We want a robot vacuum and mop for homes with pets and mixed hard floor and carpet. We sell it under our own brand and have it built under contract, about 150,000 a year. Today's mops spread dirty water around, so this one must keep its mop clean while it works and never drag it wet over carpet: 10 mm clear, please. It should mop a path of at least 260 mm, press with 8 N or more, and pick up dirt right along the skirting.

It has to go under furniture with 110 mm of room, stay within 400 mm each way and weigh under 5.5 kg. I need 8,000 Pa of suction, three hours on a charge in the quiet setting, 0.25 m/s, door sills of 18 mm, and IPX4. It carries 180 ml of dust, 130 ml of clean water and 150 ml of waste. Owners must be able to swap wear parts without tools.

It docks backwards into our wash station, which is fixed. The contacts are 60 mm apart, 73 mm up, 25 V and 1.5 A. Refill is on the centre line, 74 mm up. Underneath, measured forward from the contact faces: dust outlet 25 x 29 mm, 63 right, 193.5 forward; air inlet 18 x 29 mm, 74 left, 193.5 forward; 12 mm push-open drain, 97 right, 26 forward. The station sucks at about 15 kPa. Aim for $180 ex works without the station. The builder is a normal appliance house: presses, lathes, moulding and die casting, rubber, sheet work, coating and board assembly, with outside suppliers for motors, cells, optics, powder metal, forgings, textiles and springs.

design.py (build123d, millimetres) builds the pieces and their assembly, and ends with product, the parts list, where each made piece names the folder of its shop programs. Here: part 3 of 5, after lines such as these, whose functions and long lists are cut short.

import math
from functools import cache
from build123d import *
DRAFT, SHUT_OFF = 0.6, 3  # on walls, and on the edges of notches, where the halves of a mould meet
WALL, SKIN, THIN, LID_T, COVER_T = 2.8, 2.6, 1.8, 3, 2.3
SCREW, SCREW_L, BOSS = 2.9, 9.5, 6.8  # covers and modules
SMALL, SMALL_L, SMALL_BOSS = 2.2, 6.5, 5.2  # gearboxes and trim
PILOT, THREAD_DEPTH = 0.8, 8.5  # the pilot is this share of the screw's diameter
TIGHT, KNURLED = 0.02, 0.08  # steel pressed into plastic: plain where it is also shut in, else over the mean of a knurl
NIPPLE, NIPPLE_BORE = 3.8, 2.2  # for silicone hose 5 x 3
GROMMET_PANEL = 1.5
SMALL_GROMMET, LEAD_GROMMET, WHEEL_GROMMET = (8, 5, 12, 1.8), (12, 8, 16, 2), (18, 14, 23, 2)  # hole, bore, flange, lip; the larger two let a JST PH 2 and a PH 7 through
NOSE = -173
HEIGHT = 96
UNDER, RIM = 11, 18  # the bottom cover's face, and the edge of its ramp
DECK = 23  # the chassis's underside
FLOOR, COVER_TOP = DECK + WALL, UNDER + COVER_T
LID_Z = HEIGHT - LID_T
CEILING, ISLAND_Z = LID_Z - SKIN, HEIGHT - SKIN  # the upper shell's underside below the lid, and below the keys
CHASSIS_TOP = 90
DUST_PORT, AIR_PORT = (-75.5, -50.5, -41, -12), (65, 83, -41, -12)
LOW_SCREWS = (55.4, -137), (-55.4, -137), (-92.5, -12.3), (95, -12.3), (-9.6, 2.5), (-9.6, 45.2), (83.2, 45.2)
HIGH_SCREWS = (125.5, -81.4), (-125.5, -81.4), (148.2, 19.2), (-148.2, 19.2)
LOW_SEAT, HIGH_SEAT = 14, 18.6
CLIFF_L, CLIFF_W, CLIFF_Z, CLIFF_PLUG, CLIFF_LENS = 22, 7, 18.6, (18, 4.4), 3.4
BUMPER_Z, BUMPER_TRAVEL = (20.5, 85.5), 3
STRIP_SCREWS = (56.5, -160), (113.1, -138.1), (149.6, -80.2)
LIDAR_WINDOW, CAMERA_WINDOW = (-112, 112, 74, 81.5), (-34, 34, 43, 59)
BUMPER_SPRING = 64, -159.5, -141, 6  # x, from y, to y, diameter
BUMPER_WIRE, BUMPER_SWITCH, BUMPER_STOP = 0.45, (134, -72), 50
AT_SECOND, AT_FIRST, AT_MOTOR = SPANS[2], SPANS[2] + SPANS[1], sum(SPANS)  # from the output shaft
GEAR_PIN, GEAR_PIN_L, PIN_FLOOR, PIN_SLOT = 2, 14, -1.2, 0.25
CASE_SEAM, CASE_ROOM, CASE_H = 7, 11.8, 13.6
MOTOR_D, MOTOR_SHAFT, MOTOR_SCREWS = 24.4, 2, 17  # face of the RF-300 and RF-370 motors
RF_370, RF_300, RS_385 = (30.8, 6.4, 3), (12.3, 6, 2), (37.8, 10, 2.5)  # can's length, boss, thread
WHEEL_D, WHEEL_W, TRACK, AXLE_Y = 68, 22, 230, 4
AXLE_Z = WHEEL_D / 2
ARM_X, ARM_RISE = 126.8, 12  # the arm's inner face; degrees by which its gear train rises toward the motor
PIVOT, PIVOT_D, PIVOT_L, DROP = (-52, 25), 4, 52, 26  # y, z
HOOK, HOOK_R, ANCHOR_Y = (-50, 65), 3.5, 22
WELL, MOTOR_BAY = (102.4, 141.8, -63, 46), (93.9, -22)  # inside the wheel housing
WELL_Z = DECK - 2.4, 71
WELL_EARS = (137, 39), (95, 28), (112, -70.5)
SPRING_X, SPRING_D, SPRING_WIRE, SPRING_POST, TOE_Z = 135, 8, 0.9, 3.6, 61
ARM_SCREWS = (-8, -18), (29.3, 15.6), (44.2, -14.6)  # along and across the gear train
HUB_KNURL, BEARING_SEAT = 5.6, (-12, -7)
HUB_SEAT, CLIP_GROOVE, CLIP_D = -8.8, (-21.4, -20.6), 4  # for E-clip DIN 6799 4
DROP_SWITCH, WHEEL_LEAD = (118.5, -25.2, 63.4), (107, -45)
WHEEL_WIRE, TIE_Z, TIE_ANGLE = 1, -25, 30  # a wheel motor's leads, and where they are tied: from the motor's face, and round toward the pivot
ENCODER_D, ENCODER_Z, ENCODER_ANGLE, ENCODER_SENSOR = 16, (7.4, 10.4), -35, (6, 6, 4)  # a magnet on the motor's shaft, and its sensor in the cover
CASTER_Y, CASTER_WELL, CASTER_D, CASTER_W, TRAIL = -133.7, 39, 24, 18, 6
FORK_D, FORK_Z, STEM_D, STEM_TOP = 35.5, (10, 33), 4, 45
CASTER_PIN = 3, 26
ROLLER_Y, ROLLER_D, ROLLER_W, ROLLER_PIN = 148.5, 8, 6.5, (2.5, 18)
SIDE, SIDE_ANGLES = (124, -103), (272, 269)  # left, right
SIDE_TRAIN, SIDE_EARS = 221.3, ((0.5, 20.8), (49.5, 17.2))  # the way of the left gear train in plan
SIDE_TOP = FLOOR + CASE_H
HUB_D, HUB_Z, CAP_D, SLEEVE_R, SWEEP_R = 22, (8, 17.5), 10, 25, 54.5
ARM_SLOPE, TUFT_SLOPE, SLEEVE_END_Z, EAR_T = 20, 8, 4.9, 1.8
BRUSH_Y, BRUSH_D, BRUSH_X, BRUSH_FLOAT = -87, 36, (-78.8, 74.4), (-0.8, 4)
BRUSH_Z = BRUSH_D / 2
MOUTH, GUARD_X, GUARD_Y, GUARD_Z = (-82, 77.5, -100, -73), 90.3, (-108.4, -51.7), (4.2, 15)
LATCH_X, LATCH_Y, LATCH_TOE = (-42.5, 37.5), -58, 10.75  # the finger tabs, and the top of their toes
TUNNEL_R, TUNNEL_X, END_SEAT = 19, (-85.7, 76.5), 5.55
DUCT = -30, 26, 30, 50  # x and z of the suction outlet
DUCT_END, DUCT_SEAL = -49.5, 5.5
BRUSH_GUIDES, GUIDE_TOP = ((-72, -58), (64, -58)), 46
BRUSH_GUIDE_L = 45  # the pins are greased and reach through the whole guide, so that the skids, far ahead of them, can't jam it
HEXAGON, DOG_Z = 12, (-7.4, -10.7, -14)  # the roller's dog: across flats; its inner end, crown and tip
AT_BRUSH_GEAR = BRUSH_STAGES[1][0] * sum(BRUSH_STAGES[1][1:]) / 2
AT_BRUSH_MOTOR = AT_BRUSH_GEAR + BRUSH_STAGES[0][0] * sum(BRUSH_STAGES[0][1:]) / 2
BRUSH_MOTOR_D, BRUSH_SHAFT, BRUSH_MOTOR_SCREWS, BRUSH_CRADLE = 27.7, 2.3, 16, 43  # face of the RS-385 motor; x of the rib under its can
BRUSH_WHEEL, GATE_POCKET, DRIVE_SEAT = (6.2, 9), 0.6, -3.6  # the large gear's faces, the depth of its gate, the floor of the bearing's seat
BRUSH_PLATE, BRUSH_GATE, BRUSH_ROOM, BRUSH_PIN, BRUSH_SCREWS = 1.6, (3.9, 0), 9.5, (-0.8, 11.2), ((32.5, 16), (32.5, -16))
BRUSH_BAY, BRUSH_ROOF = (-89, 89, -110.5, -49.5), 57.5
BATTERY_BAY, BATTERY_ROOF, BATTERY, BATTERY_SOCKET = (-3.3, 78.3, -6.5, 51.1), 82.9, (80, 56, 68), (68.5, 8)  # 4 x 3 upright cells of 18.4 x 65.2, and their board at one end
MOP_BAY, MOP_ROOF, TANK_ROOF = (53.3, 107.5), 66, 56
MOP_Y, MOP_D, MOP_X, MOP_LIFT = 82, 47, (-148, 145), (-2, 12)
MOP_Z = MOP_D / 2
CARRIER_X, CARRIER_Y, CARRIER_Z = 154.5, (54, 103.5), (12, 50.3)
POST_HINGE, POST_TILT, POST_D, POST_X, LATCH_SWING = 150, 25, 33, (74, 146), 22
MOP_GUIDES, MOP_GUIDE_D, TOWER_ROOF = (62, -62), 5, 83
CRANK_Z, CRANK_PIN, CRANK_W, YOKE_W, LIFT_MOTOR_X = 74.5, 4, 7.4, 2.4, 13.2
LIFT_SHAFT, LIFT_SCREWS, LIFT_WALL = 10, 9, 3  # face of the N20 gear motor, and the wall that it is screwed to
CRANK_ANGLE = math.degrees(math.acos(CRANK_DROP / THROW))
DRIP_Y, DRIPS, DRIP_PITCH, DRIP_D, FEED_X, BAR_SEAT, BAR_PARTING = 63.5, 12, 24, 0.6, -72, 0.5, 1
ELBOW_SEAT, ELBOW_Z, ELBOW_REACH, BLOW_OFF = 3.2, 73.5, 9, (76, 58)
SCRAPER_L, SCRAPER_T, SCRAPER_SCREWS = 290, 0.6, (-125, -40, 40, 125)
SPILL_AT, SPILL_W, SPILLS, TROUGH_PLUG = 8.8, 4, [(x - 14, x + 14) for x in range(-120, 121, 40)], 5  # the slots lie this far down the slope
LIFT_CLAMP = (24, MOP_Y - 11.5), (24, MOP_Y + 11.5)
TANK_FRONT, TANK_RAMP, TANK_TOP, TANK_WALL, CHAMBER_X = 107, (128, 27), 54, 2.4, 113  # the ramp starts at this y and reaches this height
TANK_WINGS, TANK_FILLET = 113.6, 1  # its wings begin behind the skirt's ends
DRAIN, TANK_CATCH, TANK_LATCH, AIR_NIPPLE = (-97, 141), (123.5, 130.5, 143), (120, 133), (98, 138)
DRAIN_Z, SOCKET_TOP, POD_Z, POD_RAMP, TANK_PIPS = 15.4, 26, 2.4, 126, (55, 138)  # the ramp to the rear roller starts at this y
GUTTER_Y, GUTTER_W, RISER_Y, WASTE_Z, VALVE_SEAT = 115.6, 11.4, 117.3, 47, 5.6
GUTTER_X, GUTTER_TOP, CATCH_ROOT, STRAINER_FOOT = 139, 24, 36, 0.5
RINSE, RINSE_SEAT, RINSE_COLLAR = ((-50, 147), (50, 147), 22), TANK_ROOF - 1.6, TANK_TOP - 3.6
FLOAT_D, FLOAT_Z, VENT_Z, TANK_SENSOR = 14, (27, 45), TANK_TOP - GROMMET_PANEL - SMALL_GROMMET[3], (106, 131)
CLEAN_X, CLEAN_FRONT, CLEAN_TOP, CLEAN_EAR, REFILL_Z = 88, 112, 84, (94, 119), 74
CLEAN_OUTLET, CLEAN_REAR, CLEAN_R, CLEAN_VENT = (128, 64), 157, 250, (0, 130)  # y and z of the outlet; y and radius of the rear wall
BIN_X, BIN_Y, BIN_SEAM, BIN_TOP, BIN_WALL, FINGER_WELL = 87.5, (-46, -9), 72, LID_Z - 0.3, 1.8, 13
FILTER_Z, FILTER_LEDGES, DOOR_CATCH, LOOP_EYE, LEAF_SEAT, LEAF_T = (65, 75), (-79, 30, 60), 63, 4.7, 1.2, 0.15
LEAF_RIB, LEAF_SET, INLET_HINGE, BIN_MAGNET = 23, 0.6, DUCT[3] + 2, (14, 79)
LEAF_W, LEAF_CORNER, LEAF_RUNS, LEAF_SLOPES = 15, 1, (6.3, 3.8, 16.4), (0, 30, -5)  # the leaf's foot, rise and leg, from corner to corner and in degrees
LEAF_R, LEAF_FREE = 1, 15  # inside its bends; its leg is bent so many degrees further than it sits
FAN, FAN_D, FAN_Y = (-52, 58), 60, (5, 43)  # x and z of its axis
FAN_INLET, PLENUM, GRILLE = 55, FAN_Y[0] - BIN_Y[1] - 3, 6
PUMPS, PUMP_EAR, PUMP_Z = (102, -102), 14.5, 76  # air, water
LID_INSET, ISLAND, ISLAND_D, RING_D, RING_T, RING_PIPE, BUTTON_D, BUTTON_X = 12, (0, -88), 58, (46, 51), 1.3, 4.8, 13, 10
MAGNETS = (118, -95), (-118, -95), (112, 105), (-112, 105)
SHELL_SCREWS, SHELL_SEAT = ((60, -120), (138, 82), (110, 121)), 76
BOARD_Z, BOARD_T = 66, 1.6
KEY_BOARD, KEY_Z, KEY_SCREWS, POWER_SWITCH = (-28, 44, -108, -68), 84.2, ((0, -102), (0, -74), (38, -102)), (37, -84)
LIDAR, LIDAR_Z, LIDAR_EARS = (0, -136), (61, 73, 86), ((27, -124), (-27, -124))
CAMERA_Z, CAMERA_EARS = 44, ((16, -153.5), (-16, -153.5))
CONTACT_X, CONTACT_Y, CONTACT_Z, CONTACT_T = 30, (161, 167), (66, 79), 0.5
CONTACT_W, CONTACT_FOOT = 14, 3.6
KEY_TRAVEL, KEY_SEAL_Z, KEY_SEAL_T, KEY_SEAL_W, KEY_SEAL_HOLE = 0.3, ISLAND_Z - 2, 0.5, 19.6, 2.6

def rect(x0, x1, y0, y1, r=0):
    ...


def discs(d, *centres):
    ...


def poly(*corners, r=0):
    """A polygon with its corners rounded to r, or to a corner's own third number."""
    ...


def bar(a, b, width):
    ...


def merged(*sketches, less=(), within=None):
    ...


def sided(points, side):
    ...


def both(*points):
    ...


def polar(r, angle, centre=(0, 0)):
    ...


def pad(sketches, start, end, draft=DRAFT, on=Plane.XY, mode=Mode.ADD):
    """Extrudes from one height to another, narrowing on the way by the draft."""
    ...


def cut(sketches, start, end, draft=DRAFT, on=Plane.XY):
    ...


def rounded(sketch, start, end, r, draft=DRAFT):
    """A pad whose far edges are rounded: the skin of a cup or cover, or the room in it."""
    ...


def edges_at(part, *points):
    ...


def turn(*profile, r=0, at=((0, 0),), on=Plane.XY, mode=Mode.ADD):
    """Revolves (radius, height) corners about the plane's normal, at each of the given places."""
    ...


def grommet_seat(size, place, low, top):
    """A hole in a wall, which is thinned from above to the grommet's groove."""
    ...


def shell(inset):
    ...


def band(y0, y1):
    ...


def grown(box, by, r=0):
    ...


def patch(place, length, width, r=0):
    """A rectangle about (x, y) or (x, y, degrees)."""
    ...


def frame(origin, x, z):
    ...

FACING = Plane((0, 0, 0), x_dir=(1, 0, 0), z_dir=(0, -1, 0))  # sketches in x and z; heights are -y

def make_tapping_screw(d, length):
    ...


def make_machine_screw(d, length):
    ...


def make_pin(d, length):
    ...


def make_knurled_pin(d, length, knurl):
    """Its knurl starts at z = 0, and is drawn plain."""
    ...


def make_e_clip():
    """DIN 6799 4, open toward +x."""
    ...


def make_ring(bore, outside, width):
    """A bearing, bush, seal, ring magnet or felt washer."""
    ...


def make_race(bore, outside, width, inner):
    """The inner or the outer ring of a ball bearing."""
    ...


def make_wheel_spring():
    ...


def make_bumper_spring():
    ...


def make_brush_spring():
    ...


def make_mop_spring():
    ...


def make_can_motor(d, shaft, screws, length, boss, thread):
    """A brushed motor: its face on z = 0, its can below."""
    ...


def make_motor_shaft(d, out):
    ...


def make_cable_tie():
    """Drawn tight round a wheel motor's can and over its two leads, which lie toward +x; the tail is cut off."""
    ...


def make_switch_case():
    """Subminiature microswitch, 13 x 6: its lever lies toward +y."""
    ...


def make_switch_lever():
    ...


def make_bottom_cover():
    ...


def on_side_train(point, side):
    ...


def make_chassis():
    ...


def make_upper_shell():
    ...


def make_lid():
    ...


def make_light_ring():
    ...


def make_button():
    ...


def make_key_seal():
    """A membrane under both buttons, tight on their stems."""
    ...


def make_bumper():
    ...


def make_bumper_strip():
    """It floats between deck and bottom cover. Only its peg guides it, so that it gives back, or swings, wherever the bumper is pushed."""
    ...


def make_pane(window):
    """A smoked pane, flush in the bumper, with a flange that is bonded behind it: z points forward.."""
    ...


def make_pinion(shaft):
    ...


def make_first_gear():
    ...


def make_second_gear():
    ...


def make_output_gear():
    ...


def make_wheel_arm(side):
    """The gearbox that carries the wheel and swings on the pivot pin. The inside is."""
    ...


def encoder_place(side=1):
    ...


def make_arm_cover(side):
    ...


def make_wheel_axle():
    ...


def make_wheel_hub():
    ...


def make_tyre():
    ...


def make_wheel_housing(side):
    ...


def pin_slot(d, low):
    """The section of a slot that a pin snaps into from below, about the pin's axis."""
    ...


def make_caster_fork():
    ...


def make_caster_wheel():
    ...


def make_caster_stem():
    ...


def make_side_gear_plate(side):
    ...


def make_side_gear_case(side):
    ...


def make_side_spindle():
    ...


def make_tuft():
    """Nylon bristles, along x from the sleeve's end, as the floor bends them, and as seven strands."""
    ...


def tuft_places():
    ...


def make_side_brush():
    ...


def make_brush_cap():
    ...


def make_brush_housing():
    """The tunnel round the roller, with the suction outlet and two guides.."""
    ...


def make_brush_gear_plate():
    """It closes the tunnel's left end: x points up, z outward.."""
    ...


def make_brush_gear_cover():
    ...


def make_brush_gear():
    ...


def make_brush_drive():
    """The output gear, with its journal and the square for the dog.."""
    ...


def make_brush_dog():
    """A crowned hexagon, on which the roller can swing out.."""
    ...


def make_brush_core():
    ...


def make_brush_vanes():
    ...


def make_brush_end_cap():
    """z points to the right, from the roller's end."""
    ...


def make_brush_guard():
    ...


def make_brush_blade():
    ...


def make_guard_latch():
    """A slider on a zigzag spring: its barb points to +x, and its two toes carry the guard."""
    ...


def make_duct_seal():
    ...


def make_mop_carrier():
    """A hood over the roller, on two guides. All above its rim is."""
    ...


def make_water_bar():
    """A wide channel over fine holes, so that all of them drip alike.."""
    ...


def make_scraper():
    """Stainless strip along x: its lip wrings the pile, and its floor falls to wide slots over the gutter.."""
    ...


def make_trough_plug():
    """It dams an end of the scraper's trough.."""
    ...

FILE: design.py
def make_lift_clamp():
    """The motor is screwed to its end wall, which stands on the bay's roof and is a bearing for the shaft. Two lugs stop the crank.."""
    face, wall, top, foot = LIFT_MOTOR_X, LIFT_MOTOR_X - LIFT_WALL, CRANK_Z + 7, MOP_ROOF + WALL
    screws = [(MOP_Y + s * LIFT_SCREWS / 2, CRANK_Z) for s in (1, -1)]
    with BuildPart() as clamp:
        pad(rect(wall, LIFT_CLAMP[0][0] + 3.7, MOP_Y - 8.1, MOP_Y + 8.1), CRANK_Z + 3, top)
        pad(bar(*LIFT_CLAMP, 7.4), CRANK_Z + 3, CRANK_Z + 5, 0)
        cut(rect(face, 40, MOP_Y - 6.2, MOP_Y + 6.2), CRANK_Z + 3, CRANK_Z + 5.1, 0)
        pad(rect(MOP_Y - 11.5, MOP_Y + 11.5, foot, CRANK_Z + 3), wall, face, 0, Plane.YZ)
        pad(rect(MOP_Y - 8.1, MOP_Y + 8.1, foot, top), wall, face, 0, Plane.YZ)
        pad([rect(MOP_Y - CRANK_W / 2 - 3, MOP_Y - CRANK_W / 2, *span) for span in ((foot, CRANK_Z - 3), (CRANK_Z + 3, top))], wall, wall - 3, 0, Plane.YZ)
        cut([discs(3.1, (MOP_Y, CRANK_Z)), discs(1.8, *screws)], wall, face, 0, Plane.YZ)
        cut(discs(4.1, (MOP_Y, CRANK_Z)), face, face - 0.9, 0, Plane.YZ)
        cut(discs(3.5, *screws), wall, face - 1.6, 0, Plane.YZ)
        cut(discs(SCREW + 0.4, *LIFT_CLAMP), CRANK_Z + 3, CRANK_Z + 5, 0)
    return clamp.part


def make_mop_motor():
    """Planetary gear motor, 28 mm: its face on z = 0."""
    with BuildPart() as motor:
        turn((0, -65), (13.85, -65), (13.85, -27), (14, -27), (14, 0), (8, 0), (8, 1), (3.02, 1), (3.02, -6), (0, -6))
        cut(discs(3, *[polar(11, a) for a in range(45, 360, 90)]), 0, -5, 0)
    return motor.part


def make_d_shaft(d, flat, length):
    with BuildPart() as shaft:
        pad(discs(d), -5.9, length, 0)
        cut(rect(-d, d, flat - d / 2, d), length, (0.4 if d > 4 else 0.15) * length, 0)
    return shaft.part


def make_lift_motor():
    """N20 gear motor with encoder: its face on z = 0, its flats toward x."""
    with BuildPart() as motor:
        pad(rect(-5, 5, -6, 6, 0.5), 0, -9, 0)
        pad(merged(discs(12), within=rect(-5, 5, -6, 6)), -9, -24, 0)
        pad(rect(-5, 5, -7, 7), -25, -26.2, 0)
        pad(discs(9), -24, -30, 0)
        pad(discs(4), 0, 0.8, 0)
        cut(discs(3.04), 0.8, -6, 0)
        cut(discs(1.6, (0, LIFT_SCREWS / 2), (0, -LIFT_SCREWS / 2)), 0, -2, 0)
    return motor.part


# Dirty-water tank

def tank_outline(wall):
    between_skirts = rect(-150 + wall, 150 - wall, TANK_FRONT + wall, 200)
    return merged(shell(0.6 + wall), within=between_skirts if wall else merged(between_skirts, band(TANK_WINGS, 200)))


def tank_floor(lift):
    """All above the tank's bottom, raised by lift, in y and z."""
    start, high = TANK_RAMP
    return poly((100, UNDER + lift), (start + 7, UNDER + lift, 34), (-NOSE + 9, high + 3.8 + lift), (-NOSE + 9, 80), (100, 80))


@cache
def tank_body():
    with BuildPart() as body:
        pad(tank_outline(0), TANK_TOP, 0, 0.5)
        fillet(edges_at(body, *both((150, TANK_WINGS, TANK_TOP / 2))), 0.6)
        pad(tank_floor(0), -170, 170, 0, Plane.YZ, Mode.INTERSECT)
    return body.part


def tank_rooms(*ribs):
    """The gutter's room and the waste chamber at the tank's rim, with rounded corners."""
    chamber, r = (-CHAMBER_X, CHAMBER_X, TANK_RAMP[0], 200), 1.6
    with BuildSketch() as rooms:
        add(merged(tank_outline(TANK_WALL), less=[merged(grown(chamber, 0.92, r), less=[grown(chamber, -0.92)]), *ribs]))
        offset(amount=-r)
        offset(amount=r)
    return rooms.sketch


def tank_notches():
    """The gutter's mouth, and the notches for the two latch buttons."""
    buttons = [rect(x - 5.15, x + 5.15, 137, 200) for x, _ in both(TANK_LATCH)]
    return [pad(rect(-147.4, 147.4, 80, TANK_FRONT + 6), TANK_TOP, GUTTER_TOP - 4.5, SHUT_OFF, mode=Mode.PRIVATE), *[pad(notch, TANK_TOP, 41, SHUT_OFF, mode=Mode.PRIVATE) for notch in buttons]]


def make_dirty_tank():
    """The gutter lies ahead of its dividing wall, the waste chamber behind. The inside is."""
    (red_y, grip_y, end_y), divide = TANK_CATCH, TANK_RAMP[0]
    pod = lambda wall: patch((0, ROLLER_Y), ROLLER_PIN[1] + 0.4 + 2 * wall, ROLLER_D + 1 + 2 * wall, 0.5 + wall)
    cage, pod_front = ((0, 14.5), (90, 16), (180, 10), (270, 9.5)), ROLLER_Y - ROLLER_D / 2 - 1.7  # the float's ribs: degrees, and how far they reach
    ribs = [bar((x, divide), (x, divide + 6), 0.9) for x, _ in both((25, 0), (50, 0), (75, 0))]
    stand = [bar(polar(5.5, a, AIR_NIPPLE), polar(reach, a, AIR_NIPPLE), 1.15) for a, reach in cage]  # the float rests on it
    ramp = poly((POD_RAMP, UNDER + 0.2), (pod_front - 0.5, POD_Z), (pod_front + 0.5, POD_Z), (pod_front + 0.5, 15), (POD_RAMP + 7, 13))
    with BuildPart() as inside:
        pad(tank_rooms(*ribs, *stand), TANK_TOP, 0, 0.5)
        pad(tank_floor(TANK_WALL), -170, 170, 0, Plane.YZ, Mode.INTERSECT)
        floor, walls = (inside.faces().filter_by(lambda face: low < face.normal_at().Z < low + 1).edges() for low in (-1.5, -0.5))
        fillet([edge for edge in floor if edge in walls], TANK_FILLET)
        pad(merged(tank_rooms(), within=band(divide, 158)), TANK_TOP, FLOAT_Z[0], 0.5)  # ribs and stand end here
        for block, top in ((rect(-9.5, 9.5, red_y - 2, end_y + 1, 1), 20), (discs(17.5, DRAIN), DRAIN_Z + 2)):
            cut(block, UNDER, top)
            fillet(inside.edges(Select.NEW), TANK_FILLET)
        cut([bar(polar(FLOAT_D / 2 + 0.95, a, AIR_NIPPLE), polar(reach, a, AIR_NIPPLE), 1.5) for a, reach in cage], FLOAT_Z[0], VENT_Z - 3, 0.5)  # the float's guides
        cut([patch((x, y - 1), 12.4, 10.6) for x, y in both(TANK_LATCH)], UNDER, SOCKET_TOP)
    with BuildPart() as tank:
        add(tank_body())
        pad(merged(pod(1.5), less=[pod(0)]), 21, POD_Z)
        with BuildPart():  # two runners beside the finger recess lift the roller over sills and cords
            pad([rect(s * 7.7, s * 10.3, POD_RAMP, pod_front + 0.5) for s in (1, -1)], 15, POD_Z)
            pad(ramp, -12, 12, 0, Plane.YZ, Mode.INTERSECT)
        pad(discs(2.4, *both(TANK_PIPS)), 14, 11.9, 10)
        pad([rect(s * (ROLLER_W / 2 + 0.3), s * (ROLLER_W / 2 + 2.3), ROLLER_Y - 5, ROLLER_Y + 5) for s in (1, -1)], 21, POD_Z)
        add(inside.part, mode=Mode.SUBTRACT)
        add(tank_notches(), mode=Mode.SUBTRACT)
        add([rounded(patch((x, y - 1), 8.3, 7.1, 1), SOCKET_TOP, 14.8, 0.8) for x, y in both(TANK_LATCH)], mode=Mode.SUBTRACT)
        cut(rect(-7.5, 7.5, grip_y - 1, end_y - 0.6, 1.5), UNDER - 1, 18, 5)
        cut(rect(-6.2, 6.2, red_y - 0.9, grip_y + 1, 1), UNDER - 1, 18)
        cut(rect(-4.3, 4.3, red_y - 0.8, divide - 1.3), 18, 20, 0)  # the catch passes here, above any spill
        cut(Pos(ROLLER_Y, ROLLER_D / 2) * pin_slot(ROLLER_PIN[0], 1.8), -6, 6, 0, Plane.YZ)
        cut(discs(13.6, DRAIN), UNDER, DRAIN_Z)
        cut(discs(7.6, DRAIN), UNDER, DRAIN_Z + 2, 0)
        cut(discs(VALVE_SEAT, (0, WASTE_Z)), -divide - 2, -divide + 2, 0, FACING)  # waste inlet
    return tank.part


def rinse_outline(grow):
    return bar(*RINSE[:2], RINSE[2] + 2 * grow)


def make_dirty_tank_top():
    with BuildPart() as top:
        pad(merged(tank_outline(0), within=band(TANK_RAMP[0] - 2, 200)), TANK_TOP, TANK_ROOF)
        pad(merged(shell(0.9 + TANK_WALL), less=[shell(2.3 + TANK_WALL)], within=rect(-CHAMBER_X + 4, CHAMBER_X - 4, 130, 200)), TANK_TOP, TANK_TOP - 2)
        cut([patch((x, y + 0.6), 9.4, 6, 1) for x, y in both(TANK_LATCH)], TANK_TOP, TANK_ROOF, 0)
        pad(discs(SMALL_GROMMET[2] + 3.4, AIR_NIPPLE), TANK_TOP, TANK_TOP - GROMMET_PANEL, 0)
        grommet_seat(SMALL_GROMMET, AIR_NIPPLE, TANK_TOP - GROMMET_PANEL, TANK_ROOF)
        pad(rinse_outline(3.6), TANK_TOP, TANK_TOP - 1.4, 0)
        pad(rinse_outline(1.6), TANK_TOP - 1.4, RINSE_COLLAR, 0)
        cut(rinse_outline(2), TANK_ROOF, RINSE_SEAT, 0)
        cut(rinse_outline(0), TANK_ROOF, RINSE_COLLAR)  # a brush reaches the whole chamber through this hatch
    return top.part


def make_rinse_plug():
    """Its skirt is drawn free, and its bead snaps under the hatch's collar. A nail lifts it at its notch.."""
    with BuildPart() as plug:
        pad(rinse_outline(1.8), RINSE_SEAT, TANK_ROOF - 0.1, 0)
        pad(rinse_outline(0.3), RINSE_SEAT, RINSE_COLLAR - 0.1, 0)
        pad(rinse_outline(0.7), RINSE_COLLAR - 0.1, RINSE_COLLAR - 1.7, 35)
        cut(rinse_outline(-1.9), RINSE_COLLAR - 1.7, RINSE_SEAT - 2)
        cut(discs(12, (RINSE[1][0] + RINSE[2] / 2 + 6.7, RINSE[1][1])), RINSE_SEAT, TANK_ROOF, 0)
    return plug.part


def make_tank_latch():
    """In y and z: its barb hooks over the chassis, and its strut bears on the tank's top, which shuts it in its socket.."""
    catch = TANK_ROOF + WALL + 0.1
    with BuildPart() as latch:
        pad(merged(poly((-4.4, 15), (2.4, 15), (2.52, 27), (2, 29), (2, 46), (7.5, 46), (7.5, 42), (9.5, 42), (9.5, 53), (7.5, 53), (7.5, 48.4), (2, 48.4), (2, catch), (3.3, catch), (3.3, catch + 0.6),
                 (1, catch + 3.4), (0, catch + 3.4), (0, 27, 0.8), (-2.4, 27, 0.8), (-2.6, TANK_TOP - 0.05), (-4.5, TANK_TOP - 0.05), (-4.52, 27)),
                   less=[rect(-2.4, 0.4, 17, 24.8, 0.6)]), 0, 4)
        pad(latch.faces().sort_by(Axis.Z)[0], 0, -4)
        with BuildPart(mode=Mode.SUBTRACT):  # the foot is rounded, as its socket is
            pad(rect(-6, 4, -5, 5), -SOCKET_TOP - 1, -14, 0, FACING)
            add(FACING * rounded(rect(-4.55, 2.55, -4.15, 4.15, 1.3), -SOCKET_TOP - 1, -15, 1), mode=Mode.SUBTRACT)
    return latch.part


def make_tank_catch():
    """The red key, in y and z: pushed into the finger recess, it draws its barb off the gutter. It hangs by a springy neck from the dividing wall."""
    (red_y, grip_y, _), wall, root = TANK_CATCH, TANK_RAMP[0] - 1.1, CATCH_ROOT
    barb = (red_y, GUTTER_TOP + 2.2), (red_y - 0.6, GUTTER_TOP + 0.5), (red_y - 0.6, GUTTER_TOP + 0.1), (red_y, GUTTER_TOP + 0.1)
    blade = poly(*barb, (red_y, 13), (red_y + 1.6, 13), (red_y + 1.6, root - 4), (red_y + 1.2, root - 3), (red_y + 1.2, root + 3, 0.6), (wall - 0.04, root + 3), (wall, root + 6.5), (red_y, root + 6.5))
    with BuildPart() as catch:
        for way in (1, -1):
            pad(blade, 0, way * 4)
            pad(rect(red_y, grip_y, UNDER + 0.3, UNDER + 3.1, 0.5), 0, way * 5.9)
    return catch.part


def make_gutter():
    """Its front wall flares out under the scraper's slots, and the red catch holds it by a lug.."""
    y0, y1, low, top = GUTTER_Y - GUTTER_W / 2, GUTTER_Y + GUTTER_W / 2, UNDER + TANK_WALL, GUTTER_TOP

    def trough(wall):
        flare = (y0 - 3.5 + wall, top), (y0 - 3.5 + wall, top - 1 + wall / 2), (y0 + 0.05 + wall, top - 4.4 + wall / 2, 1.5 + wall)
        section = poly(*flare, (y0 + 0.12 + wall, low + wall, 2.25 - wall), (y1 - 0.12 - wall, low + wall, 2.25 - wall), (y1 - wall, top))
        with BuildPart() as body:
            pad(section, -200, 200, 0, Plane.YZ)
            pad(rect(wall - GUTTER_X, GUTTER_X - wall, y0 - 9, y1 + 9), top, UNDER, mode=Mode.INTERSECT)
        return body.part

    with BuildPart() as gutter:
        add(trough(0))
        pad(rect(-4, 4, y1 - 1, TANK_CATCH[0] - 0.1), top, top - 1.5, 0)
        add(trough(1.5), mode=Mode.SUBTRACT)
    return gutter.part


def make_strainer():
    """A slotted cup over the gutter's sump, with the riser's nipple.."""
    half = GUTTER_W / 2 - 1.7
    with BuildPart() as strainer:
        pad(rect(-15, 15, -half, half, 1), STRAINER_FOOT, 7)
        pad(rect(-15, 15, -half, half, 1), STRAINER_FOOT, 0, 45)  # clear of the gutter's fillets
        add(rounded(rect(-13.6, 13.6, 1.4 - half, half - 1.4, 0.9), 0, 5.6, 0.7), mode=Mode.SUBTRACT)
        cut([rect(-16, 16, y - 0.6, y + 0.6) for y in (-1.5, 1.5)], 0, 3, 0)
        pad(discs(NIPPLE + 0.45, (0, RISER_Y - GUTTER_Y)), 7, 18, 0.5)
        cut(discs(NIPPLE_BORE, (0, RISER_Y - GUTTER_Y)), 18, 4.8, 0.5)
    return strainer.part


def make_duckbill():
    """A silicone check valve, 6 mm: it points to +z."""
    with BuildPart() as valve:
        turn((NIPPLE_BORE / 2, -4), (NIPPLE / 2, -4), (NIPPLE / 2, -1.2), (4, -1.2), (4, 0), (3, 0), (3, 4), (0.9, 9), (0.1, 9), (1.6, 4))
    return valve.part


def make_drain_valve():
    with BuildPart() as valve:
        turn((0, -4.4), (1.2, -4.4), (1.2, -2), (2.2, -2), (2.2, -3.6), (3.2, -3.6), (3.2, -1.6), (6, -1.6), (6, 0), (4, 0), (4, 2), (4.4, 2), (3.7, 4), (3.7, 9), (0, 9))
    return valve.part


# Clean tank, bin and fan

def clean_outline(wall):
    return merged(discs(2 * (CLEAN_R - wall), (0, CLEAN_REAR - CLEAN_R)), within=rect(-CLEAN_X + wall, CLEAN_X - wall, CLEAN_FRONT + wall, 200))


def make_clean_tank():
    low = TANK_ROOF + WALL
    with BuildPart() as tank:
        pad(clean_outline(0), CLEAN_TOP, low)
        pad(discs(10, (0, REFILL_Z)), 1 - CLEAN_REAR, -CLEAN_REAR - 8, 1, FACING)
        pad(discs(NIPPLE + 0.2, CLEAN_OUTLET), 1 - CLEAN_X, -CLEAN_X - 8, 1, Plane.YZ)
        cut(clean_outline(THIN), CLEAN_TOP, low + THIN)
        cut(discs(VALVE_SEAT, (0, REFILL_Z)), -CLEAN_REAR - 8, 4 - CLEAN_REAR, 0, FACING)
        cut(discs(NIPPLE_BORE, CLEAN_OUTLET), -CLEAN_X - 8, 3 - CLEAN_X, 1, Plane.YZ)
    return tank.part


def make_clean_tank_top():
    with BuildPart() as top:
        pad(merged(clean_outline(0), *[bar(p, (p[0] / 2, p[1]), 8) for p in both(CLEAN_EAR)]), CLEAN_TOP, CLEAN_TOP + THIN)
        pad(merged(clean_outline(THIN + 0.15), less=[clean_outline(THIN + 1.4)]), CLEAN_TOP, CLEAN_TOP - 2)
        cut([discs(SCREW + 0.4, *both(CLEAN_EAR)), discs(3, CLEAN_VENT)], CLEAN_TOP, CLEAN_TOP + THIN, 0)
    return top.part


def bin_outline(wall):
    return grown((-BIN_X, BIN_X, *BIN_Y), -wall, max(3 - wall, 0.6))


def flap_pegs(port):
    return [((port[0] + port[1]) / 2 + dx, port[2] + 3) for dx in (-4.5, 4.5)]


def bin_inlet():
    return rect(DUCT[0] + 1, DUCT[1] - 1, DUCT[2] + 4, DUCT[3], 2)


def filter_ledges():
    return [patch((x, y), 2.1, 5) for x in FILTER_LEDGES for y in (BIN_Y[0] + 3.6, BIN_Y[1] - 3.6)]


def fan_inlet(grow):
    """The segment, in x and z, through which the fan draws from the bin's door."""
    return merged(discs(FAN_INLET + 2 * grow, FAN), within=rect(-200, 200, BIN_SEAM - grow, 200))


def make_bin():
    middle, inner = sum(BIN_Y) / 2, FLOOR + BIN_WALL
    with BuildPart() as dust_bin:
        add(rounded(bin_outline(0), BIN_SEAM, FLOOR, 1.2, 0.5))
        pad(patch((0, middle), 2 * BIN_X + 2.3, 8), BIN_SEAM, DOOR_CATCH)  # the door's loops snap under its ends
        add(rounded(bin_outline(BIN_WALL), BIN_SEAM, inner, 0.75, 0.5), mode=Mode.SUBTRACT)
        pad(poly((BIN_Y[0] + 2, inner - 0.1), (BIN_Y[0] + 4.2, inner - 0.1), (BIN_Y[0] + 2, inner + 3)), DUCT[0] - 7, DUCT[1] + 7, 0, Plane.YZ)
        fillet(edges_at(dust_bin, (0, BIN_Y[0] + 4.2, inner)), BIN_WALL / 2)
        cut(poly((BIN_Y[0], FLOOR), (BIN_Y[0] + 2.8, FLOOR), (BIN_Y[0], FLOOR + 4)), DUCT[0] - 5.5, DUCT[1] + 5.5, 0, Plane.YZ)  # this ramp presses the duct's seal back
        pad(filter_ledges(), FLOOR + 1, FILTER_Z[0], 0.5)
        fillet(edges_at(dust_bin, *[(x + dx, y, 47) for x in FILTER_LEDGES for dx in (-1, 1) for y in (BIN_Y[0] + 2, BIN_Y[1] - 2)]), 0.7)
        pad(discs(SMALL_BOSS, *flap_pegs(AIR_PORT)), inner, inner + LEAF_SEAT, 0)
        pad(discs(SMALL_BOSS, *flap_pegs(AIR_PORT)), FLOOR, inner - SMALL_L)
        cut(discs(PILOT * SMALL, *flap_pegs(AIR_PORT)), inner + LEAF_SEAT, inner - SMALL_L + 0.9)
        cut([rect(x0 + 3, x1 - 3, y0 + 7, y1 - 3, 1) for x0, x1, y0, y1 in (DUST_PORT, AIR_PORT)] + [discs(2.9, *flap_pegs(DUST_PORT))], FLOOR, inner, 0)
        cut(bin_inlet(), -BIN_Y[0] + 1, -BIN_Y[0] - 3, 0, FACING)
    return dust_bin.part


@cache
def door_body(wall):
    with BuildPart() as body:
        pad(bin_outline(wall), BIN_SEAM, BIN_TOP - wall)
        wells = [rounded(grown((x - 10, x + 10, -37, -18), wall, 3 + wall), BIN_TOP, BIN_TOP - 9 - wall, BIN_WALL / 2 + wall, 2) for x in (-FINGER_WELL, FINGER_WELL)]
        add(wells, mode=Mode.SUBTRACT)  # for two fingers; the web between them is the handle
        fillet(body.faces().sort_by(Axis.Z)[-1].edges(), 1.5 * BIN_WALL - wall)
    return body.part


def loop_windows():
    """The eyes of the door's two loops, below its rim."""
    eyes = [rect(side * (BIN_X - 0.05), side * (BIN_X + 3), sum(BIN_Y) / 2 - LOOP_EYE, sum(BIN_Y) / 2 + LOOP_EYE) for side in (1, -1)]
    return eyes, pad(eyes, BIN_SEAM, DOOR_CATCH - 0.1, SHUT_OFF, mode=Mode.PRIVATE)


def make_bin_door():
    middle, x, low = sum(BIN_Y) / 2, BIN_X + 0.15, DOOR_CATCH - 3.2
    loop = (x - 1, BIN_SEAM), (x, BIN_SEAM), (x + 0.4, low + 1.4), (x + 1.1, low), (x + 1.6, low), (x + 1.7, BIN_SEAM), (x + 1.6, BIN_SEAM + 4), (x - 1, BIN_SEAM + 7)
    eyes, wedges = loop_windows()
    with BuildPart() as door:
        add(door_body(0))
        pad([poly(*sided(loop, side)) for side in (1, -1)], -middle - 7.2, -middle + 7.2, 0, FACING)
        cut(eyes, BIN_TOP, BIN_SEAM, 0)
        add(wedges, mode=Mode.SUBTRACT)
        add(door_body(BIN_WALL), mode=Mode.SUBTRACT)
        pad(filter_ledges(), BIN_TOP - 1, FILTER_Z[1])
        pad([patch((BIN_MAGNET[0] + dx, BIN_Y[0] + 3), 1.4, 4) for dx in (-3.65, 3.65)], BIN_TOP - 1, FILTER_Z[1] + 0.5)  # they hold the magnet that tells the bin is in and shut
        cut(fan_inlet(0), -BIN_Y[1] - 1, -BIN_Y[1] + 3, 0, FACING)
    return door.part


def make_filter():
    """Its foam rim is drawn free: it seals bin and door, and their seam."""
    high = FILTER_Z[1] - FILTER_Z[0]
    with BuildPart() as cartridge:
        pad(bin_outline(BIN_WALL - 0.8), 0, high, 0)
        cut([rect(x, x + 2, BIN_Y[0] + 4, BIN_Y[1] - 4) for x in range(-81, 80, 4)], high, 2, 0)  # pleats
    return cartridge.part


def flap_ribs(port):
    x0, x1, y0, _ = port
    return [rect(x0 + 4, x1 - 4, y, y + 1.2) for y in (y0 + 8.5, y0 + 16, y0 + 23.5)] + [patch(((x0 + x1) / 2, y0 + 16.6), 1.2, 15)]


def make_dust_flap():
    """It hangs under the bin on two headed pegs: the fan draws it shut, and the station draws it open."""
    x0, x1, y0, y1 = DUST_PORT
    with BuildPart() as flap:
        pad(rect(x0 + 1, x1 - 1, y0 + 0.6, y1 - 1, 1), 0, -1.4, 0)
        pad(flap_ribs(DUST_PORT), -1.4, -4.2, 0)
        pad(rect(x0 + 1, x1 - 1, y1 - 2.4, y1 - 1, 0.6), 0, 0.4, 0)  # this lip keeps it pressed on
        turn((0, 0), (1.5, 0), (1.5, BIN_WALL), (2, BIN_WALL), (1, BIN_WALL + 1.6), (0, BIN_WALL + 1.6), at=flap_pegs(DUST_PORT))
    return flap.part


def make_air_flap():
    """It lies in the bin under a leaf spring, which yields to the station's air but not to the fan."""
    x0, x1, y0, y1 = AIR_PORT
    with BuildPart() as flap:
        pad(rect(x0, x1, y0 - 1.2, y1 - 1, 1), 0, 1.4, 0)
        pad(flap_ribs(AIR_PORT), 0, -6, 0)
        pad(rect(x0 + 2, x1 - 2, y0 + LEAF_RIB, y0 + LEAF_RIB + 2.5), 1.4, LEAF_SEAT + LEAF_SET, 0)  # the leaf presses here
        cut(discs(SMALL_BOSS, *flap_pegs(AIR_PORT)), 0, 1.4, 0)
    return flap.part


def make_inlet_flap():
    """It hangs inside the bin's inlet from its bonded top edge: the fan's air lifts it, and it falls shut on the dirt. Its heights are from the bin's rim."""
    with BuildPart() as flap:
        pad(rect(DUCT[0] - 1, DUCT[1] + 1, DUCT[2] + 2 - BIN_SEAM, INLET_HINGE + 5 - BIN_SEAM, 1), 0, 0.5, 0)
    return flap.part


def leaf_sides():
    middle = (AIR_PORT[0] + AIR_PORT[1]) / 2
    return middle - LEAF_W / 2, middle + LEAF_W / 2


def leaf_corners(above):
    """Heel, both bends and tip in y and z, so far above the leaf's underside."""
    corners, slopes = [(AIR_PORT[2], 0)], (LEAF_SLOPES[0], *LEAF_SLOPES, LEAF_SLOPES[-1])
    for run, slope in zip(LEAF_RUNS, LEAF_SLOPES):
        corners.append(polar(run, slope, corners[-1]))
    return [polar(above / math.cos(math.radians(a - b) / 2), 90 + (a + b) / 2, corner) for corner, a, b in zip(corners, slopes, slopes[1:])]


def make_flap_leaf():
    """A bow: its foot clamps the flap's hinge, and its leg is preloaded on the flap's rib."""
    under, over, outside = leaf_corners(0), leaf_corners(LEAF_T), LEAF_R + LEAF_T
    with BuildPart() as leaf:
        pad(poly(under[0], (*under[1], outside), (*under[2], LEAF_R), under[3], over[3], (*over[2], outside), (*over[1], LEAF_R), over[0]), *leaf_sides(), 0, Plane.YZ)
        fillet(leaf.edges().sort_by(SortBy.LENGTH)[:4], LEAF_CORNER)
        cut(discs(SMALL + 0.2, *flap_pegs(AIR_PORT)), 0, LEAF_T, 0)
    return leaf.part


def make_fan():
    """Brushless centrifugal fan: z points forward, from its inlet face."""
    length = FAN_Y[1] - FAN_Y[0]
    with BuildPart() as fan:
        pad(discs(FAN_D), 0, -length, 0)
        pad(rect(-36, 0, 14.5, 29), -8, -28, 0)
        cut(discs(FAN_D - 4), -2, -22, 0)
        cut(rect(-36, 0, 16, 27.5), -9.5, -22, 0)
        cut(discs(26), 0, -2, 0)
        cut(discs(3.04), -22, -30, 0)
    return fan.part


def make_impeller():
    with BuildPart() as impeller:
        pad(discs(46), -21, -19.5, 0)
        pad([bar(polar(11, a), polar(22, a + 50), 1) for a in range(0, 360, 40)], -19.5, -4, 0)
        pad(discs(3), -29.9, -14, 0)
    return impeller.part


def make_fan_boot():
    """A silicone cup that holds the fan's front and seals on the bin."""
    r, depth = FAN_D / 2, PLENUM + 2
    with BuildPart() as boot:
        turn((0, depth), (r + 1.8, depth), (r + 2, -7), (r - 0.6, -7), (r - 0.6, 0), (r - 1.4, 0), (r - 1.5, depth - 2), (0, depth - 2))
        pad(Pos(-FAN[0], -FAN[1]) * fan_inlet(2.8), depth, depth + 1.6, 40)  # a bead, past which the bin slides
        cut(Pos(-FAN[0], -FAN[1]) * fan_inlet(0), depth + 1.6, depth - 2, 0)
    return boot.part


def make_fan_grille():
    """It is shut in between the fan's face and the boot's end wall, which it backs against the suction. Its bars keep fingers out, and key it in the boot's window."""
    r, middle, half, wall = FAN_D / 2 - 1.5, Pos(-FAN[0], -FAN[1]), PLENUM / 2, 1.5
    outline = lambda inset: merged(discs(2 * (r - inset)), within=band(wall - r + inset, r))  # the gate lies on the flat, clear of the boot
    bars = [merged(patch((GRILLE * k, 0), 1.3, FAN_D), within=outline(1.2)) for k in range(-3, 4)]
    with BuildPart() as room:
        pad(outline(wall), 0, PLENUM - THIN)
        cut(bars, PLENUM, half)
        fillet(room.faces().group_by(Axis.Z)[-1].edges(), wall / 2)
    with BuildPart() as grille:
        add(rounded(outline(0), 0, PLENUM, 1))
        add(room.part, mode=Mode.SUBTRACT)
        cut(merged(middle * fan_inlet(0), within=outline(wall + 0.2)), PLENUM - THIN - wall / 2, PLENUM, 1)
        pad(bars, PLENUM, half)
        pad([merged(each, within=middle * fan_inlet(-0.05)) for each in bars], PLENUM, PLENUM + 2, 1)
    return grille.part


def make_fan_ring():
    r = FAN_D / 2
    with BuildPart() as ring:
        turn((r - 0.6, 8), (r + 2, 8), (r + 2, -2), (r - 8, -2), (r - 8, 0), (r - 0.6, 0))
    return ring.part


def make_block(length, width, height):
    """Foam, or a sensor in its case."""
    with BuildPart() as block:
        pad(patch((0, 0), length, width), 0, height, 0)
    return block.part


def make_muffler():
    return make_block(50, 23, 4)


def make_battery_pad():
    return make_block(50, 40, 2.3)


def make_pump():
    """Miniature diaphragm pump along x, its ears on z = 0 and its two ports toward +x."""
    with BuildPart() as pump:
        pad(rect(-10.5, 10.5, -7, 7, 3), -4, 16, 0, Plane.YZ)
        pad(merged(discs(15.5), within=rect(-9, 9, -6, 6)), -4, -24, 0, Plane.YZ)
        turn((0, 16), (1.6, 16), (1.6, 19), (2, 19), (1.4, 22), (0, 22), at=((-5, 0), (5, 0)), on=Plane.YZ)  # barbs
        pad(merged(bar((0, -PUMP_EAR), (0, PUMP_EAR), 7), less=[discs(SCREW + 0.4, (0, -PUMP_EAR), (0, PUMP_EAR))]), 0, 2, 0)
    return pump.part


def make_elbow():
    """Barbed elbow for 3 mm hose: its stem points down, its barb toward +x."""
    with BuildPart() as elbow:
        pad(patch((0, 0), 4.6, 4.6, 1), -3, 2.3, 0)
        pad(discs(ELBOW_SEAT), -3, -7.5, 0)
        turn((0, 0), (1.6, 0), (1.6, ELBOW_REACH - 3), (2, ELBOW_REACH - 3), (1.4, ELBOW_REACH), (0, ELBOW_REACH), on=Plane.YZ)
        cut(discs(2), 1.1, -7.5, 0)
        cut(discs(1.8), 0, ELBOW_REACH, 0, Plane.YZ)
    return elbow.part



def make_battery():
    with BuildPart() as battery:
        pad(patch((0, 0), *BATTERY[:2], 9), 0, BATTERY[2], 0)
        fillet(battery.edges().filter_by(Plane.XY), 1.5)
    return battery.part


def make_battery_socket():
    """It snaps into the bay's roof, and takes the pack's blades from below. These are drawn as the wires' ends."""
    with BuildPart() as socket:
        pad(patch((0, 0), 13, 12, 0.5), -1, WALL + 1.4, 0)
        pad(patch((0, 0), 16, 15, 1), 0, -1, 0)
        pad(poly(*[(side * x, WALL + z) for side, way in ((1, 1), (-1, -1)) for x, z in ((7, 0.05), (6.4, 1.4))[::way]]), -3, 3, 0, FACING)
        cut(discs(3.7), -1, WALL + 1.4, 0)
    return socket.part


def make_cliff_sensor():
    """Its flange is shut in between deck and bottom cover."""
    with BuildPart() as sensor:
        pad(patch((0, 0), CLIFF_L, CLIFF_W, 1.2), CLIFF_Z - 0.6, DECK, 0)
        turn((0, CLIFF_Z - 1.4), (2.5, CLIFF_Z - 1.4, 0.7), (2.5, CLIFF_Z), (0, CLIFF_Z), at=both((CLIFF_LENS, 0)))  # two lenses
        pad(patch((0, 0), CLIFF_L + 2.6, CLIFF_W - 2.4), RIM + COVER_T, DECK, 0)
        pad(patch((0, 0), CLIFF_PLUG[0] + 0.04, CLIFF_PLUG[1] + 0.04), DECK, 31, 0)
    return sensor.part


def make_disc(d, height):
    """A magnet, the carpet sensor, the loudspeaker, the float or the vent."""
    with BuildPart() as disc:
        pad(discs(d), 0, height, 0)
        chamfer(disc.edges().filter_by(GeomType.CIRCLE), 0.2)
    return disc.part


def make_lidar_base():
    ears = [(x - LIDAR[0], y - LIDAR[1]) for x, y in LIDAR_EARS]
    with BuildPart() as base:
        pad(discs(45), 0, LIDAR_Z[1] - LIDAR_Z[0], 0)
        pad(merged(*[bar((0, 0), ear, 8) for ear in ears], less=[discs(SCREW + 0.4, *ears)]), 0, 2, 0)
        cut(discs(10.06), LIDAR_Z[1] - LIDAR_Z[0], 4, 0)
    return base.part


def make_lidar_rotor():
    low, top = (z - LIDAR_Z[0] for z in LIDAR_Z[1:])
    with BuildPart() as rotor:
        turn((0, 4.1), (5, 4.1), (5, low + 0.3), (20, low + 0.3), (20, top, 1.5), (0, top))
        cut(discs(6.5, (-5, low + 5), (5, low + 5)), 21, 17, 0, FACING)  # laser and receiver
    return rotor.part


def make_camera():
    with BuildPart() as camera:
        pad(rect(-30, 30, -162.5, -157, 1), 0, 14, 0)
        pad(merged(*[bar(ear, (ear[0], -158), 7) for ear in CAMERA_EARS], less=[discs(SCREW + 0.4, *CAMERA_EARS)]), 0, 2, 0)
        pad(discs(8, (-20, 7), (0, 7), (20, 7)), 162.5, 163.8, 0, FACING)
    return camera.part


def make_contact():
    """A charging contact: its foot on z = 0 about its screw, its face toward +y."""
    reach, high, t = CONTACT_Y[1] - CONTACT_Y[0], CONTACT_Z[1] - CONTACT_Z[0], CONTACT_T
    with BuildPart() as contact:
        pad(poly((-CONTACT_FOOT, 0), (reach, 0, 3 * t), (reach, high), (reach - t, high), (reach - t, t, 2 * t), (-CONTACT_FOOT, t)), -CONTACT_W / 2, CONTACT_W / 2, 0, Plane.YZ)
        cut(discs(SCREW + 0.4), 0, t, 0)
    return contact.part

def make_key_switch():
    with BuildPart() as switch:
        pad(patch((0, 0), 6, 6), 0, 3.4, 0)
        cut(patch((0, 0), 3.66, 3.66), 3.4, 2 - KEY_TRAVEL, 0)
    return switch.part


def make_key_plunger():
    with BuildPart() as plunger:
        pad(patch((0, 0), 3.6, 3.6), 2, 3.4, 0)
        pad(discs(3.5), 3.4, ISLAND_Z - 3.2 - KEY_Z - BOARD_T, 0)
    return plunger.part


def make_power_switch():
    with BuildPart() as switch:
        pad(patch((0, 0), 2.5, 10), 0, 4.4, 0)
        pad(patch((0, 1.5), 1.5, 2), 4.4, 6.8, 0)
    return switch.part


def along_x(x, y, z, way=1):
    """A frame whose z runs across the robot and whose x points up."""
    return frame((x, y, z), (0, 0, 1), (way, 0, 0))


def along_y(x, y, z, way=1):
    return frame((x, y, z), (1, 0, 0), (0, way, 0))


def from_above(places, z):
    return [Pos(*place, z) for place in places]


def from_below(places, z):
    return [Pos(*place, z) * Rot(180, 0, 0) for place in places]


if __name__ == "__main__":
    SIDES = 1, -1  # left, right
    arms = [frame((side * ARM_X, AXLE_Y, AXLE_Z), (0, *polar(1, 180 - ARM_RISE)), (side, 0, 0)) for side in SIDES]
    sweeps = [frame((side * SIDE[0], SIDE[1], SIDE_TOP), (*sided([polar(1, SIDE_TRAIN)], side)[0], 0), (0, 0, -1)) for side in SIDES]
    trains = arms + sweeps
    hubs = [Pos(*place) * Rot(0, 0, angle) for place, angle in zip(both(SIDE), SIDE_ANGLES)]
    gearbox, roller = along_x(TUNNEL_X[1], BRUSH_Y, BRUSH_Z), Pos(0, BRUSH_Y, BRUSH_Z)
    brush_motor, brush_end = gearbox * Pos(AT_BRUSH_MOTOR, 0) * Rot(0, 0, 90), along_x(BRUSH_X[0], BRUSH_Y, BRUSH_Z, -1)
    post, mop_end = along_x(POST_X[0], MOP_Y, MOP_Z, -1), along_x(MOP_X[0] + 1, MOP_Y, MOP_Z, -1)
    lift, fan = frame((LIFT_MOTOR_X, MOP_Y, CRANK_Z), (0, 0, -1), (-1, 0, 0)), along_y(FAN[0], FAN_Y[0], FAN[1], -1)
    drop_switches = [Pos(*DROP_SWITCH[:2], DROP_SWITCH[2] - 5.8) * Rot(0, 0, 180), Pos(*both(DROP_SWITCH)[1]) * Rot(180, 0, 0)]
    encoders = [t * Pos(*encoder_place(side)[:2], CASE_SEAM) * Rot(0, 0, side * ENCODER_ANGLE) for t, side in zip(arms, SIDES)]
    ties = [t * Pos(AT_MOTOR, 0, TIE_Z) * Rot(0 if side > 0 else 180, 0, 0) * Rot(0, 0, TIE_ANGLE) for t, side in zip(arms, SIDES)]
    bump_switches = [Pos(*BUMPER_SWITCH, FLOOR + 5.8) * Rot(180, 0, 0), Pos(*both(BUMPER_SWITCH)[1], FLOOR) * Rot(0, 0, 180)]
    crank, post_cap = lift * Rot(0, 0, -CRANK_ANGLE), along_x(POST_HINGE, MOP_Y, MOP_Z, -1)
    mop_guides, pump_ears = [(x, MOP_Y) for x in MOP_GUIDES], [(x, MOP_Y + dy) for x in PUMPS for dy in (-PUMP_EAR, PUMP_EAR)]
    battery = Pos(sum(BATTERY_BAY[:2]) / 2, sum(BATTERY_BAY[2:]) / 2, COVER_TOP)
    tank_deck, bumper_spring_z = TANK_ROOF + WALL, FLOOR + BUMPER_SPRING[3] / 2 + 0.05
    bin_front = Pos(0, BIN_Y[0] + BIN_WALL, BIN_SEAM)
    spring_ends = HOOK[0] + SPRING_POST / 2, ANCHOR_Y - SPRING_POST / 2

    screw, small_screw, side_screw, wheel_screw = make_tapping_screw(SCREW, SCREW_L), make_tapping_screw(SMALL, SMALL_L), make_machine_screw(RF_300[2], 4), make_machine_screw(RF_370[2], 4)
    pinion, first_gear, second_gear, output_gear, gear_pin = make_pinion(MOTOR_SHAFT), make_first_gear(), make_second_gear(), make_output_gear(), make_pin(GEAR_PIN, GEAR_PIN_L)
    wheel_motor, side_motor = (make_can_motor(MOTOR_D, MOTOR_SHAFT, MOTOR_SCREWS, *motor) for motor in (RF_370, RF_300))
    switch, lever, magnet, duckbill, elbow = make_switch_case(), make_switch_lever(), make_disc(6, 3), make_duckbill(), make_elbow()
    outer_686, inner_686 = make_race(6, 13, 5, False), make_race(6, 13, 5, True)
    axle, hub, tyre, spindle, side_brush, tuft, cap = make_wheel_axle(), make_wheel_hub(), make_tyre(), make_side_spindle(), make_side_brush(), make_tuft(), make_brush_cap()
    guard_latch, tank_latch, pump, contact, cliff_sensor, button = make_guard_latch(), make_tank_latch(), make_pump(), make_contact(), make_cliff_sensor(), make_button()

    assembly = Compound(children=[
        Pos() * make_chassis(),  # Chassis-1
        Pos() * make_bottom_cover(),  # Bottom cover-1
        *[place * screw for place in from_below(LOW_SCREWS, LOW_SEAT) + from_below(HIGH_SCREWS, HIGH_SEAT)],  # Cover screw
        Pos() * make_upper_shell(),  # Upper shell-1
        *[place * screw for place in from_above(both(*SHELL_SCREWS), SHELL_SEAT + SKIN)],  # Shell screw
        Pos() * make_lid(),  # Lid-1
        *[place * magnet for place in from_above(MAGNETS, LID_Z - 6)],  # Shell magnet
        *[place * magnet for place in from_above(MAGNETS, LID_Z - 3)],  # Lid magnet
        Pos(*ISLAND, HEIGHT - RING_T) * make_light_ring(),  # Light ring-1
        *[place * button for place in from_above(both((BUTTON_X, ISLAND[1])), ISLAND_Z)],  # Button
        Pos(0, 0, KEY_SEAL_Z - KEY_SEAL_T) * make_key_seal(),  # Key seal-1

        Pos() * make_bumper(),  # Bumper-1
        Pos() * make_bumper_strip(),  # Bumper strip-1
        *[place * small_screw for place in from_below(both(*STRIP_SCREWS), BUMPER_Z[0] + 2)],  # Strip screw
        FACING.location * make_pane(LIDAR_WINDOW),  # Lidar pane-1
        FACING.location * make_pane(CAMERA_WINDOW),  # Camera pane-1
        *[along_y(side * BUMPER_SPRING[0], BUMPER_SPRING[1], bumper_spring_z) * make_bumper_spring() for side in SIDES],  # Bumper spring
        *[place * switch for place in bump_switches],  # Bumper switch
        *[place * lever for place in bump_switches],  # Bumper switch lever

        *[t * Pos(AT_MOTOR, 0) * pinion for t in trains],  # Pinion
        *[t * Pos(AT_FIRST, 0) * first_gear for t in trains],  # First gear
        *[t * Pos(AT_SECOND, 0) * second_gear for t in trains],  # Second gear
        *[t * output_gear for t in trains],  # Output gear
        *[t * Pos(x, 0, PIN_FLOOR) * gear_pin for t in trains for x in (AT_FIRST, AT_SECOND)],  # Gear pin
        *[t * Pos(AT_MOTOR, way * MOTOR_SCREWS / 2, THIN) * wheel_screw for t in arms for way in (1, -1)],  # Wheel motor screw
        *[t * Pos(AT_MOTOR, way * MOTOR_SCREWS / 2, THIN) * side_screw for t in sweeps for way in (1, -1)],  # Side motor screw

        Pos() * make_wheel_housing(1),  # Left wheel housing-1
        Pos() * make_wheel_housing(-1),  # Right wheel housing-1
        *[place * screw for side in SIDES for place in from_below(sided(WELL_EARS, side), WELL_Z[0])],  # Housing screw
        arms[0] * make_wheel_arm(1),  # Left wheel arm-1
        arms[1] * make_wheel_arm(-1),  # Right wheel arm-1
        arms[0] * make_arm_cover(1),  # Left arm cover-1
        arms[1] * make_arm_cover(-1),  # Right arm cover-1
        *[t * Pos(x, side * y, CASE_SEAM + THIN) * small_screw for t, side in zip(arms, SIDES) for x, y in ARM_SCREWS],  # Arm screw
        *[along_x(side * (MOTOR_BAY[0] - 2), *PIVOT, side) * make_pin(PIVOT_D, PIVOT_L) for side in SIDES],  # Pivot pin
        *[along_y(side * SPRING_X, spring_ends[0], HOOK[1]) * make_wheel_spring() for side in SIDES],  # Wheel spring
        *[t * Pos(AT_MOTOR, 0) * wheel_motor for t in arms],  # Wheel motor
        *[t * Pos(AT_MOTOR, 0) * make_motor_shaft(MOTOR_SHAFT, 10.5) for t in arms],  # Wheel motor shaft
        *[place * make_cable_tie() for place in ties],  # Cable tie
        *[t * Pos(AT_MOTOR, 0, ENCODER_Z[0]) * make_ring(MOTOR_SHAFT - KNURLED, ENCODER_D, ENCODER_Z[1] - ENCODER_Z[0]) for t in arms],  # Encoder magnet
        *[place * make_block(*ENCODER_SENSOR) for place in encoders],  # Encoder sensor
        *[t * Pos(0, 0, BEARING_SEAT[0]) * outer_686 for t in arms],  # Wheel bearing
        *[t * Pos(0, 0, BEARING_SEAT[0]) * inner_686 for t in arms],  # Wheel bearing ring
        *[t * Pos(0, 0, CASE_ROOM - 4) * make_ring(3, 6, 4) for t in arms],  # Axle bush
        *[t * axle for t in arms],  # Wheel axle
        *[t * Pos(0, 0, TRACK / 2 - ARM_X) * hub for t in arms],  # Wheel hub
        *[t * Pos(0, 0, TRACK / 2 - ARM_X) * tyre for t in arms],  # Tyre
        *[t * Pos(0, 0, CLIP_GROOVE[0] + 0.05) * make_e_clip() for t in arms],  # Wheel clip
        *[place * switch for place in drop_switches],  # Drop switch
        *[place * lever for place in drop_switches],  # Drop switch lever

        Pos(0, CASTER_Y) * make_caster_fork(),  # Caster fork-1
        Pos(0, CASTER_Y, STEM_TOP + 0.2) * make_caster_stem(),  # Caster stem-1
        along_x(-CASTER_PIN[1] / 2, CASTER_Y + TRAIL, CASTER_D / 2) * make_pin(*CASTER_PIN),  # Caster pin-1
        along_x(0, CASTER_Y + TRAIL, CASTER_D / 2) * make_caster_wheel(),  # Caster wheel-1

        sweeps[0] * make_side_gear_plate(1),  # Left gear plate-1
        sweeps[1] * make_side_gear_plate(-1),  # Right gear plate-1
        sweeps[0] * make_side_gear_case(1),  # Left gear case-1
        sweeps[1] * make_side_gear_case(-1),  # Right gear case-1
        *[Pos(*on_side_train(ear, side), SIDE_TOP - CASE_SEAM + EAR_T) * screw for side in SIDES for ear in SIDE_EARS],  # Gearbox screw
        *[t * Pos(AT_MOTOR, 0) * side_motor for t in sweeps],  # Side motor
        *[t * Pos(AT_MOTOR, 0) * make_motor_shaft(MOTOR_SHAFT, 7) for t in sweeps],  # Side motor shaft
        *[t * Pos(0, 0, CASE_ROOM) * make_ring(6, 10, 5) for t in sweeps],  # Spindle bush
        *[t * Pos(0, 0, CASE_ROOM + 6) * make_ring(6, 13, 2) for t in sweeps],  # Felt washer
        *[place * Pos(0, 0, SIDE_TOP) * Rot(180, 0, 0) * spindle for place in hubs],  # Side spindle
        *[place * side_brush for place in hubs],  # Side brush
        *[place * arm * tuft for place in hubs for arm in tuft_places()],  # Bristle tuft
        hubs[0] * Pos(0, 0, HUB_Z[0]) * cap,  # Left brush cap-1
        hubs[1] * Pos(0, 0, HUB_Z[0]) * cap,  # Right brush cap-1

        Pos() * make_brush_housing(),  # Brush housing-1
        *[place * make_knurled_pin(4, BRUSH_GUIDE_L, 9) for place in from_below(BRUSH_GUIDES, BRUSH_ROOF + WALL)],  # Brush guide pin
        *[place * make_brush_spring() for place in from_above(BRUSH_GUIDES, GUARD_Z[1] + 2)],  # Brush spring
        along_y(0, DUCT_END + DUCT_SEAL, 0, -1) * make_duct_seal(),  # Duct seal-1
        gearbox * make_brush_gear_plate(),  # Brush gear plate-1
        gearbox * make_brush_gear_cover(),  # Brush gear cover-1
        *[gearbox * Pos(*place, 7.6) * small_screw for place in BRUSH_SCREWS],  # Brush cover screw
        brush_motor * make_can_motor(BRUSH_MOTOR_D, BRUSH_SHAFT, BRUSH_MOTOR_SCREWS, *RS_385),  # Brush motor-1
        brush_motor * make_motor_shaft(BRUSH_SHAFT, 9),  # Brush motor shaft-1
        *[brush_motor * Pos(0, way * BRUSH_MOTOR_SCREWS / 2, BRUSH_PLATE) * make_machine_screw(RS_385[2], 4) for way in (1, -1)],  # Brush motor screw
        gearbox * Pos(AT_BRUSH_MOTOR, 0, 2) * make_pinion(BRUSH_SHAFT),  # Brush pinion-1
        gearbox * Pos(AT_BRUSH_GEAR, 0, BRUSH_PIN[0]) * make_pin(GEAR_PIN, BRUSH_PIN[1] - BRUSH_PIN[0]),  # Brush gear pin-1
        gearbox * Pos(AT_BRUSH_GEAR, 0) * make_brush_gear(),  # Brush gear-1
        gearbox * make_brush_drive(),  # Brush drive-1
        gearbox * make_brush_dog(),  # Brush dog-1
        gearbox * Pos(0, 0, DOG_Z[2] - 1.4) * Rot(180, 0, 0) * small_screw,  # Dog screw-1
        gearbox * Pos(0, 0, DRIVE_SEAT) * outer_686,  # Drive bearing-1
        gearbox * Pos(0, 0, DRIVE_SEAT) * inner_686,  # Drive bearing ring-1
        roller * make_brush_core(),  # Brush core-1
        roller * make_brush_vanes(),  # Brush vanes-1
        brush_end * make_brush_end_cap(),  # Brush end cap-1
        brush_end * Pos(0, 0, 3.2) * make_race(5, 11, 5, False),  # End bearing-1
        brush_end * Pos(0, 0, 3.2) * make_race(5, 11, 5, True),  # End bearing ring-1
        Pos() * make_brush_guard(),  # Brush guard-1
        Pos() * make_brush_blade(),  # Brush blade-1
        *[Pos(x, LATCH_Y) * Rot(0, 0, angle) * guard_latch for x, angle in zip(LATCH_X, (180, 0))],  # Guard latch

        Pos() * make_mop_carrier(),  # Mop carrier-1
        *[place * make_knurled_pin(MOP_GUIDE_D, 30, 6.5) for place in from_below(mop_guides, CHASSIS_TOP)],  # Mop guide pin
        *[place * make_mop_spring() for place in from_above(mop_guides, CARRIER_Z[1])],  # Mop spring
        Pos(0, DRIP_Y, CARRIER_Z[1] - BAR_SEAT) * make_water_bar(),  # Water bar-1
        Pos(FEED_X, DRIP_Y, ELBOW_Z) * Rot(0, 0, 180) * elbow,  # Feed elbow-1
        Pos() * make_scraper(),  # Scraper-1
        *[Plane.YZ.offset(x).location * make_trough_plug() for x in (SCRAPER_L / 2 - TROUGH_PLUG, -SCRAPER_L / 2)],  # Trough plug
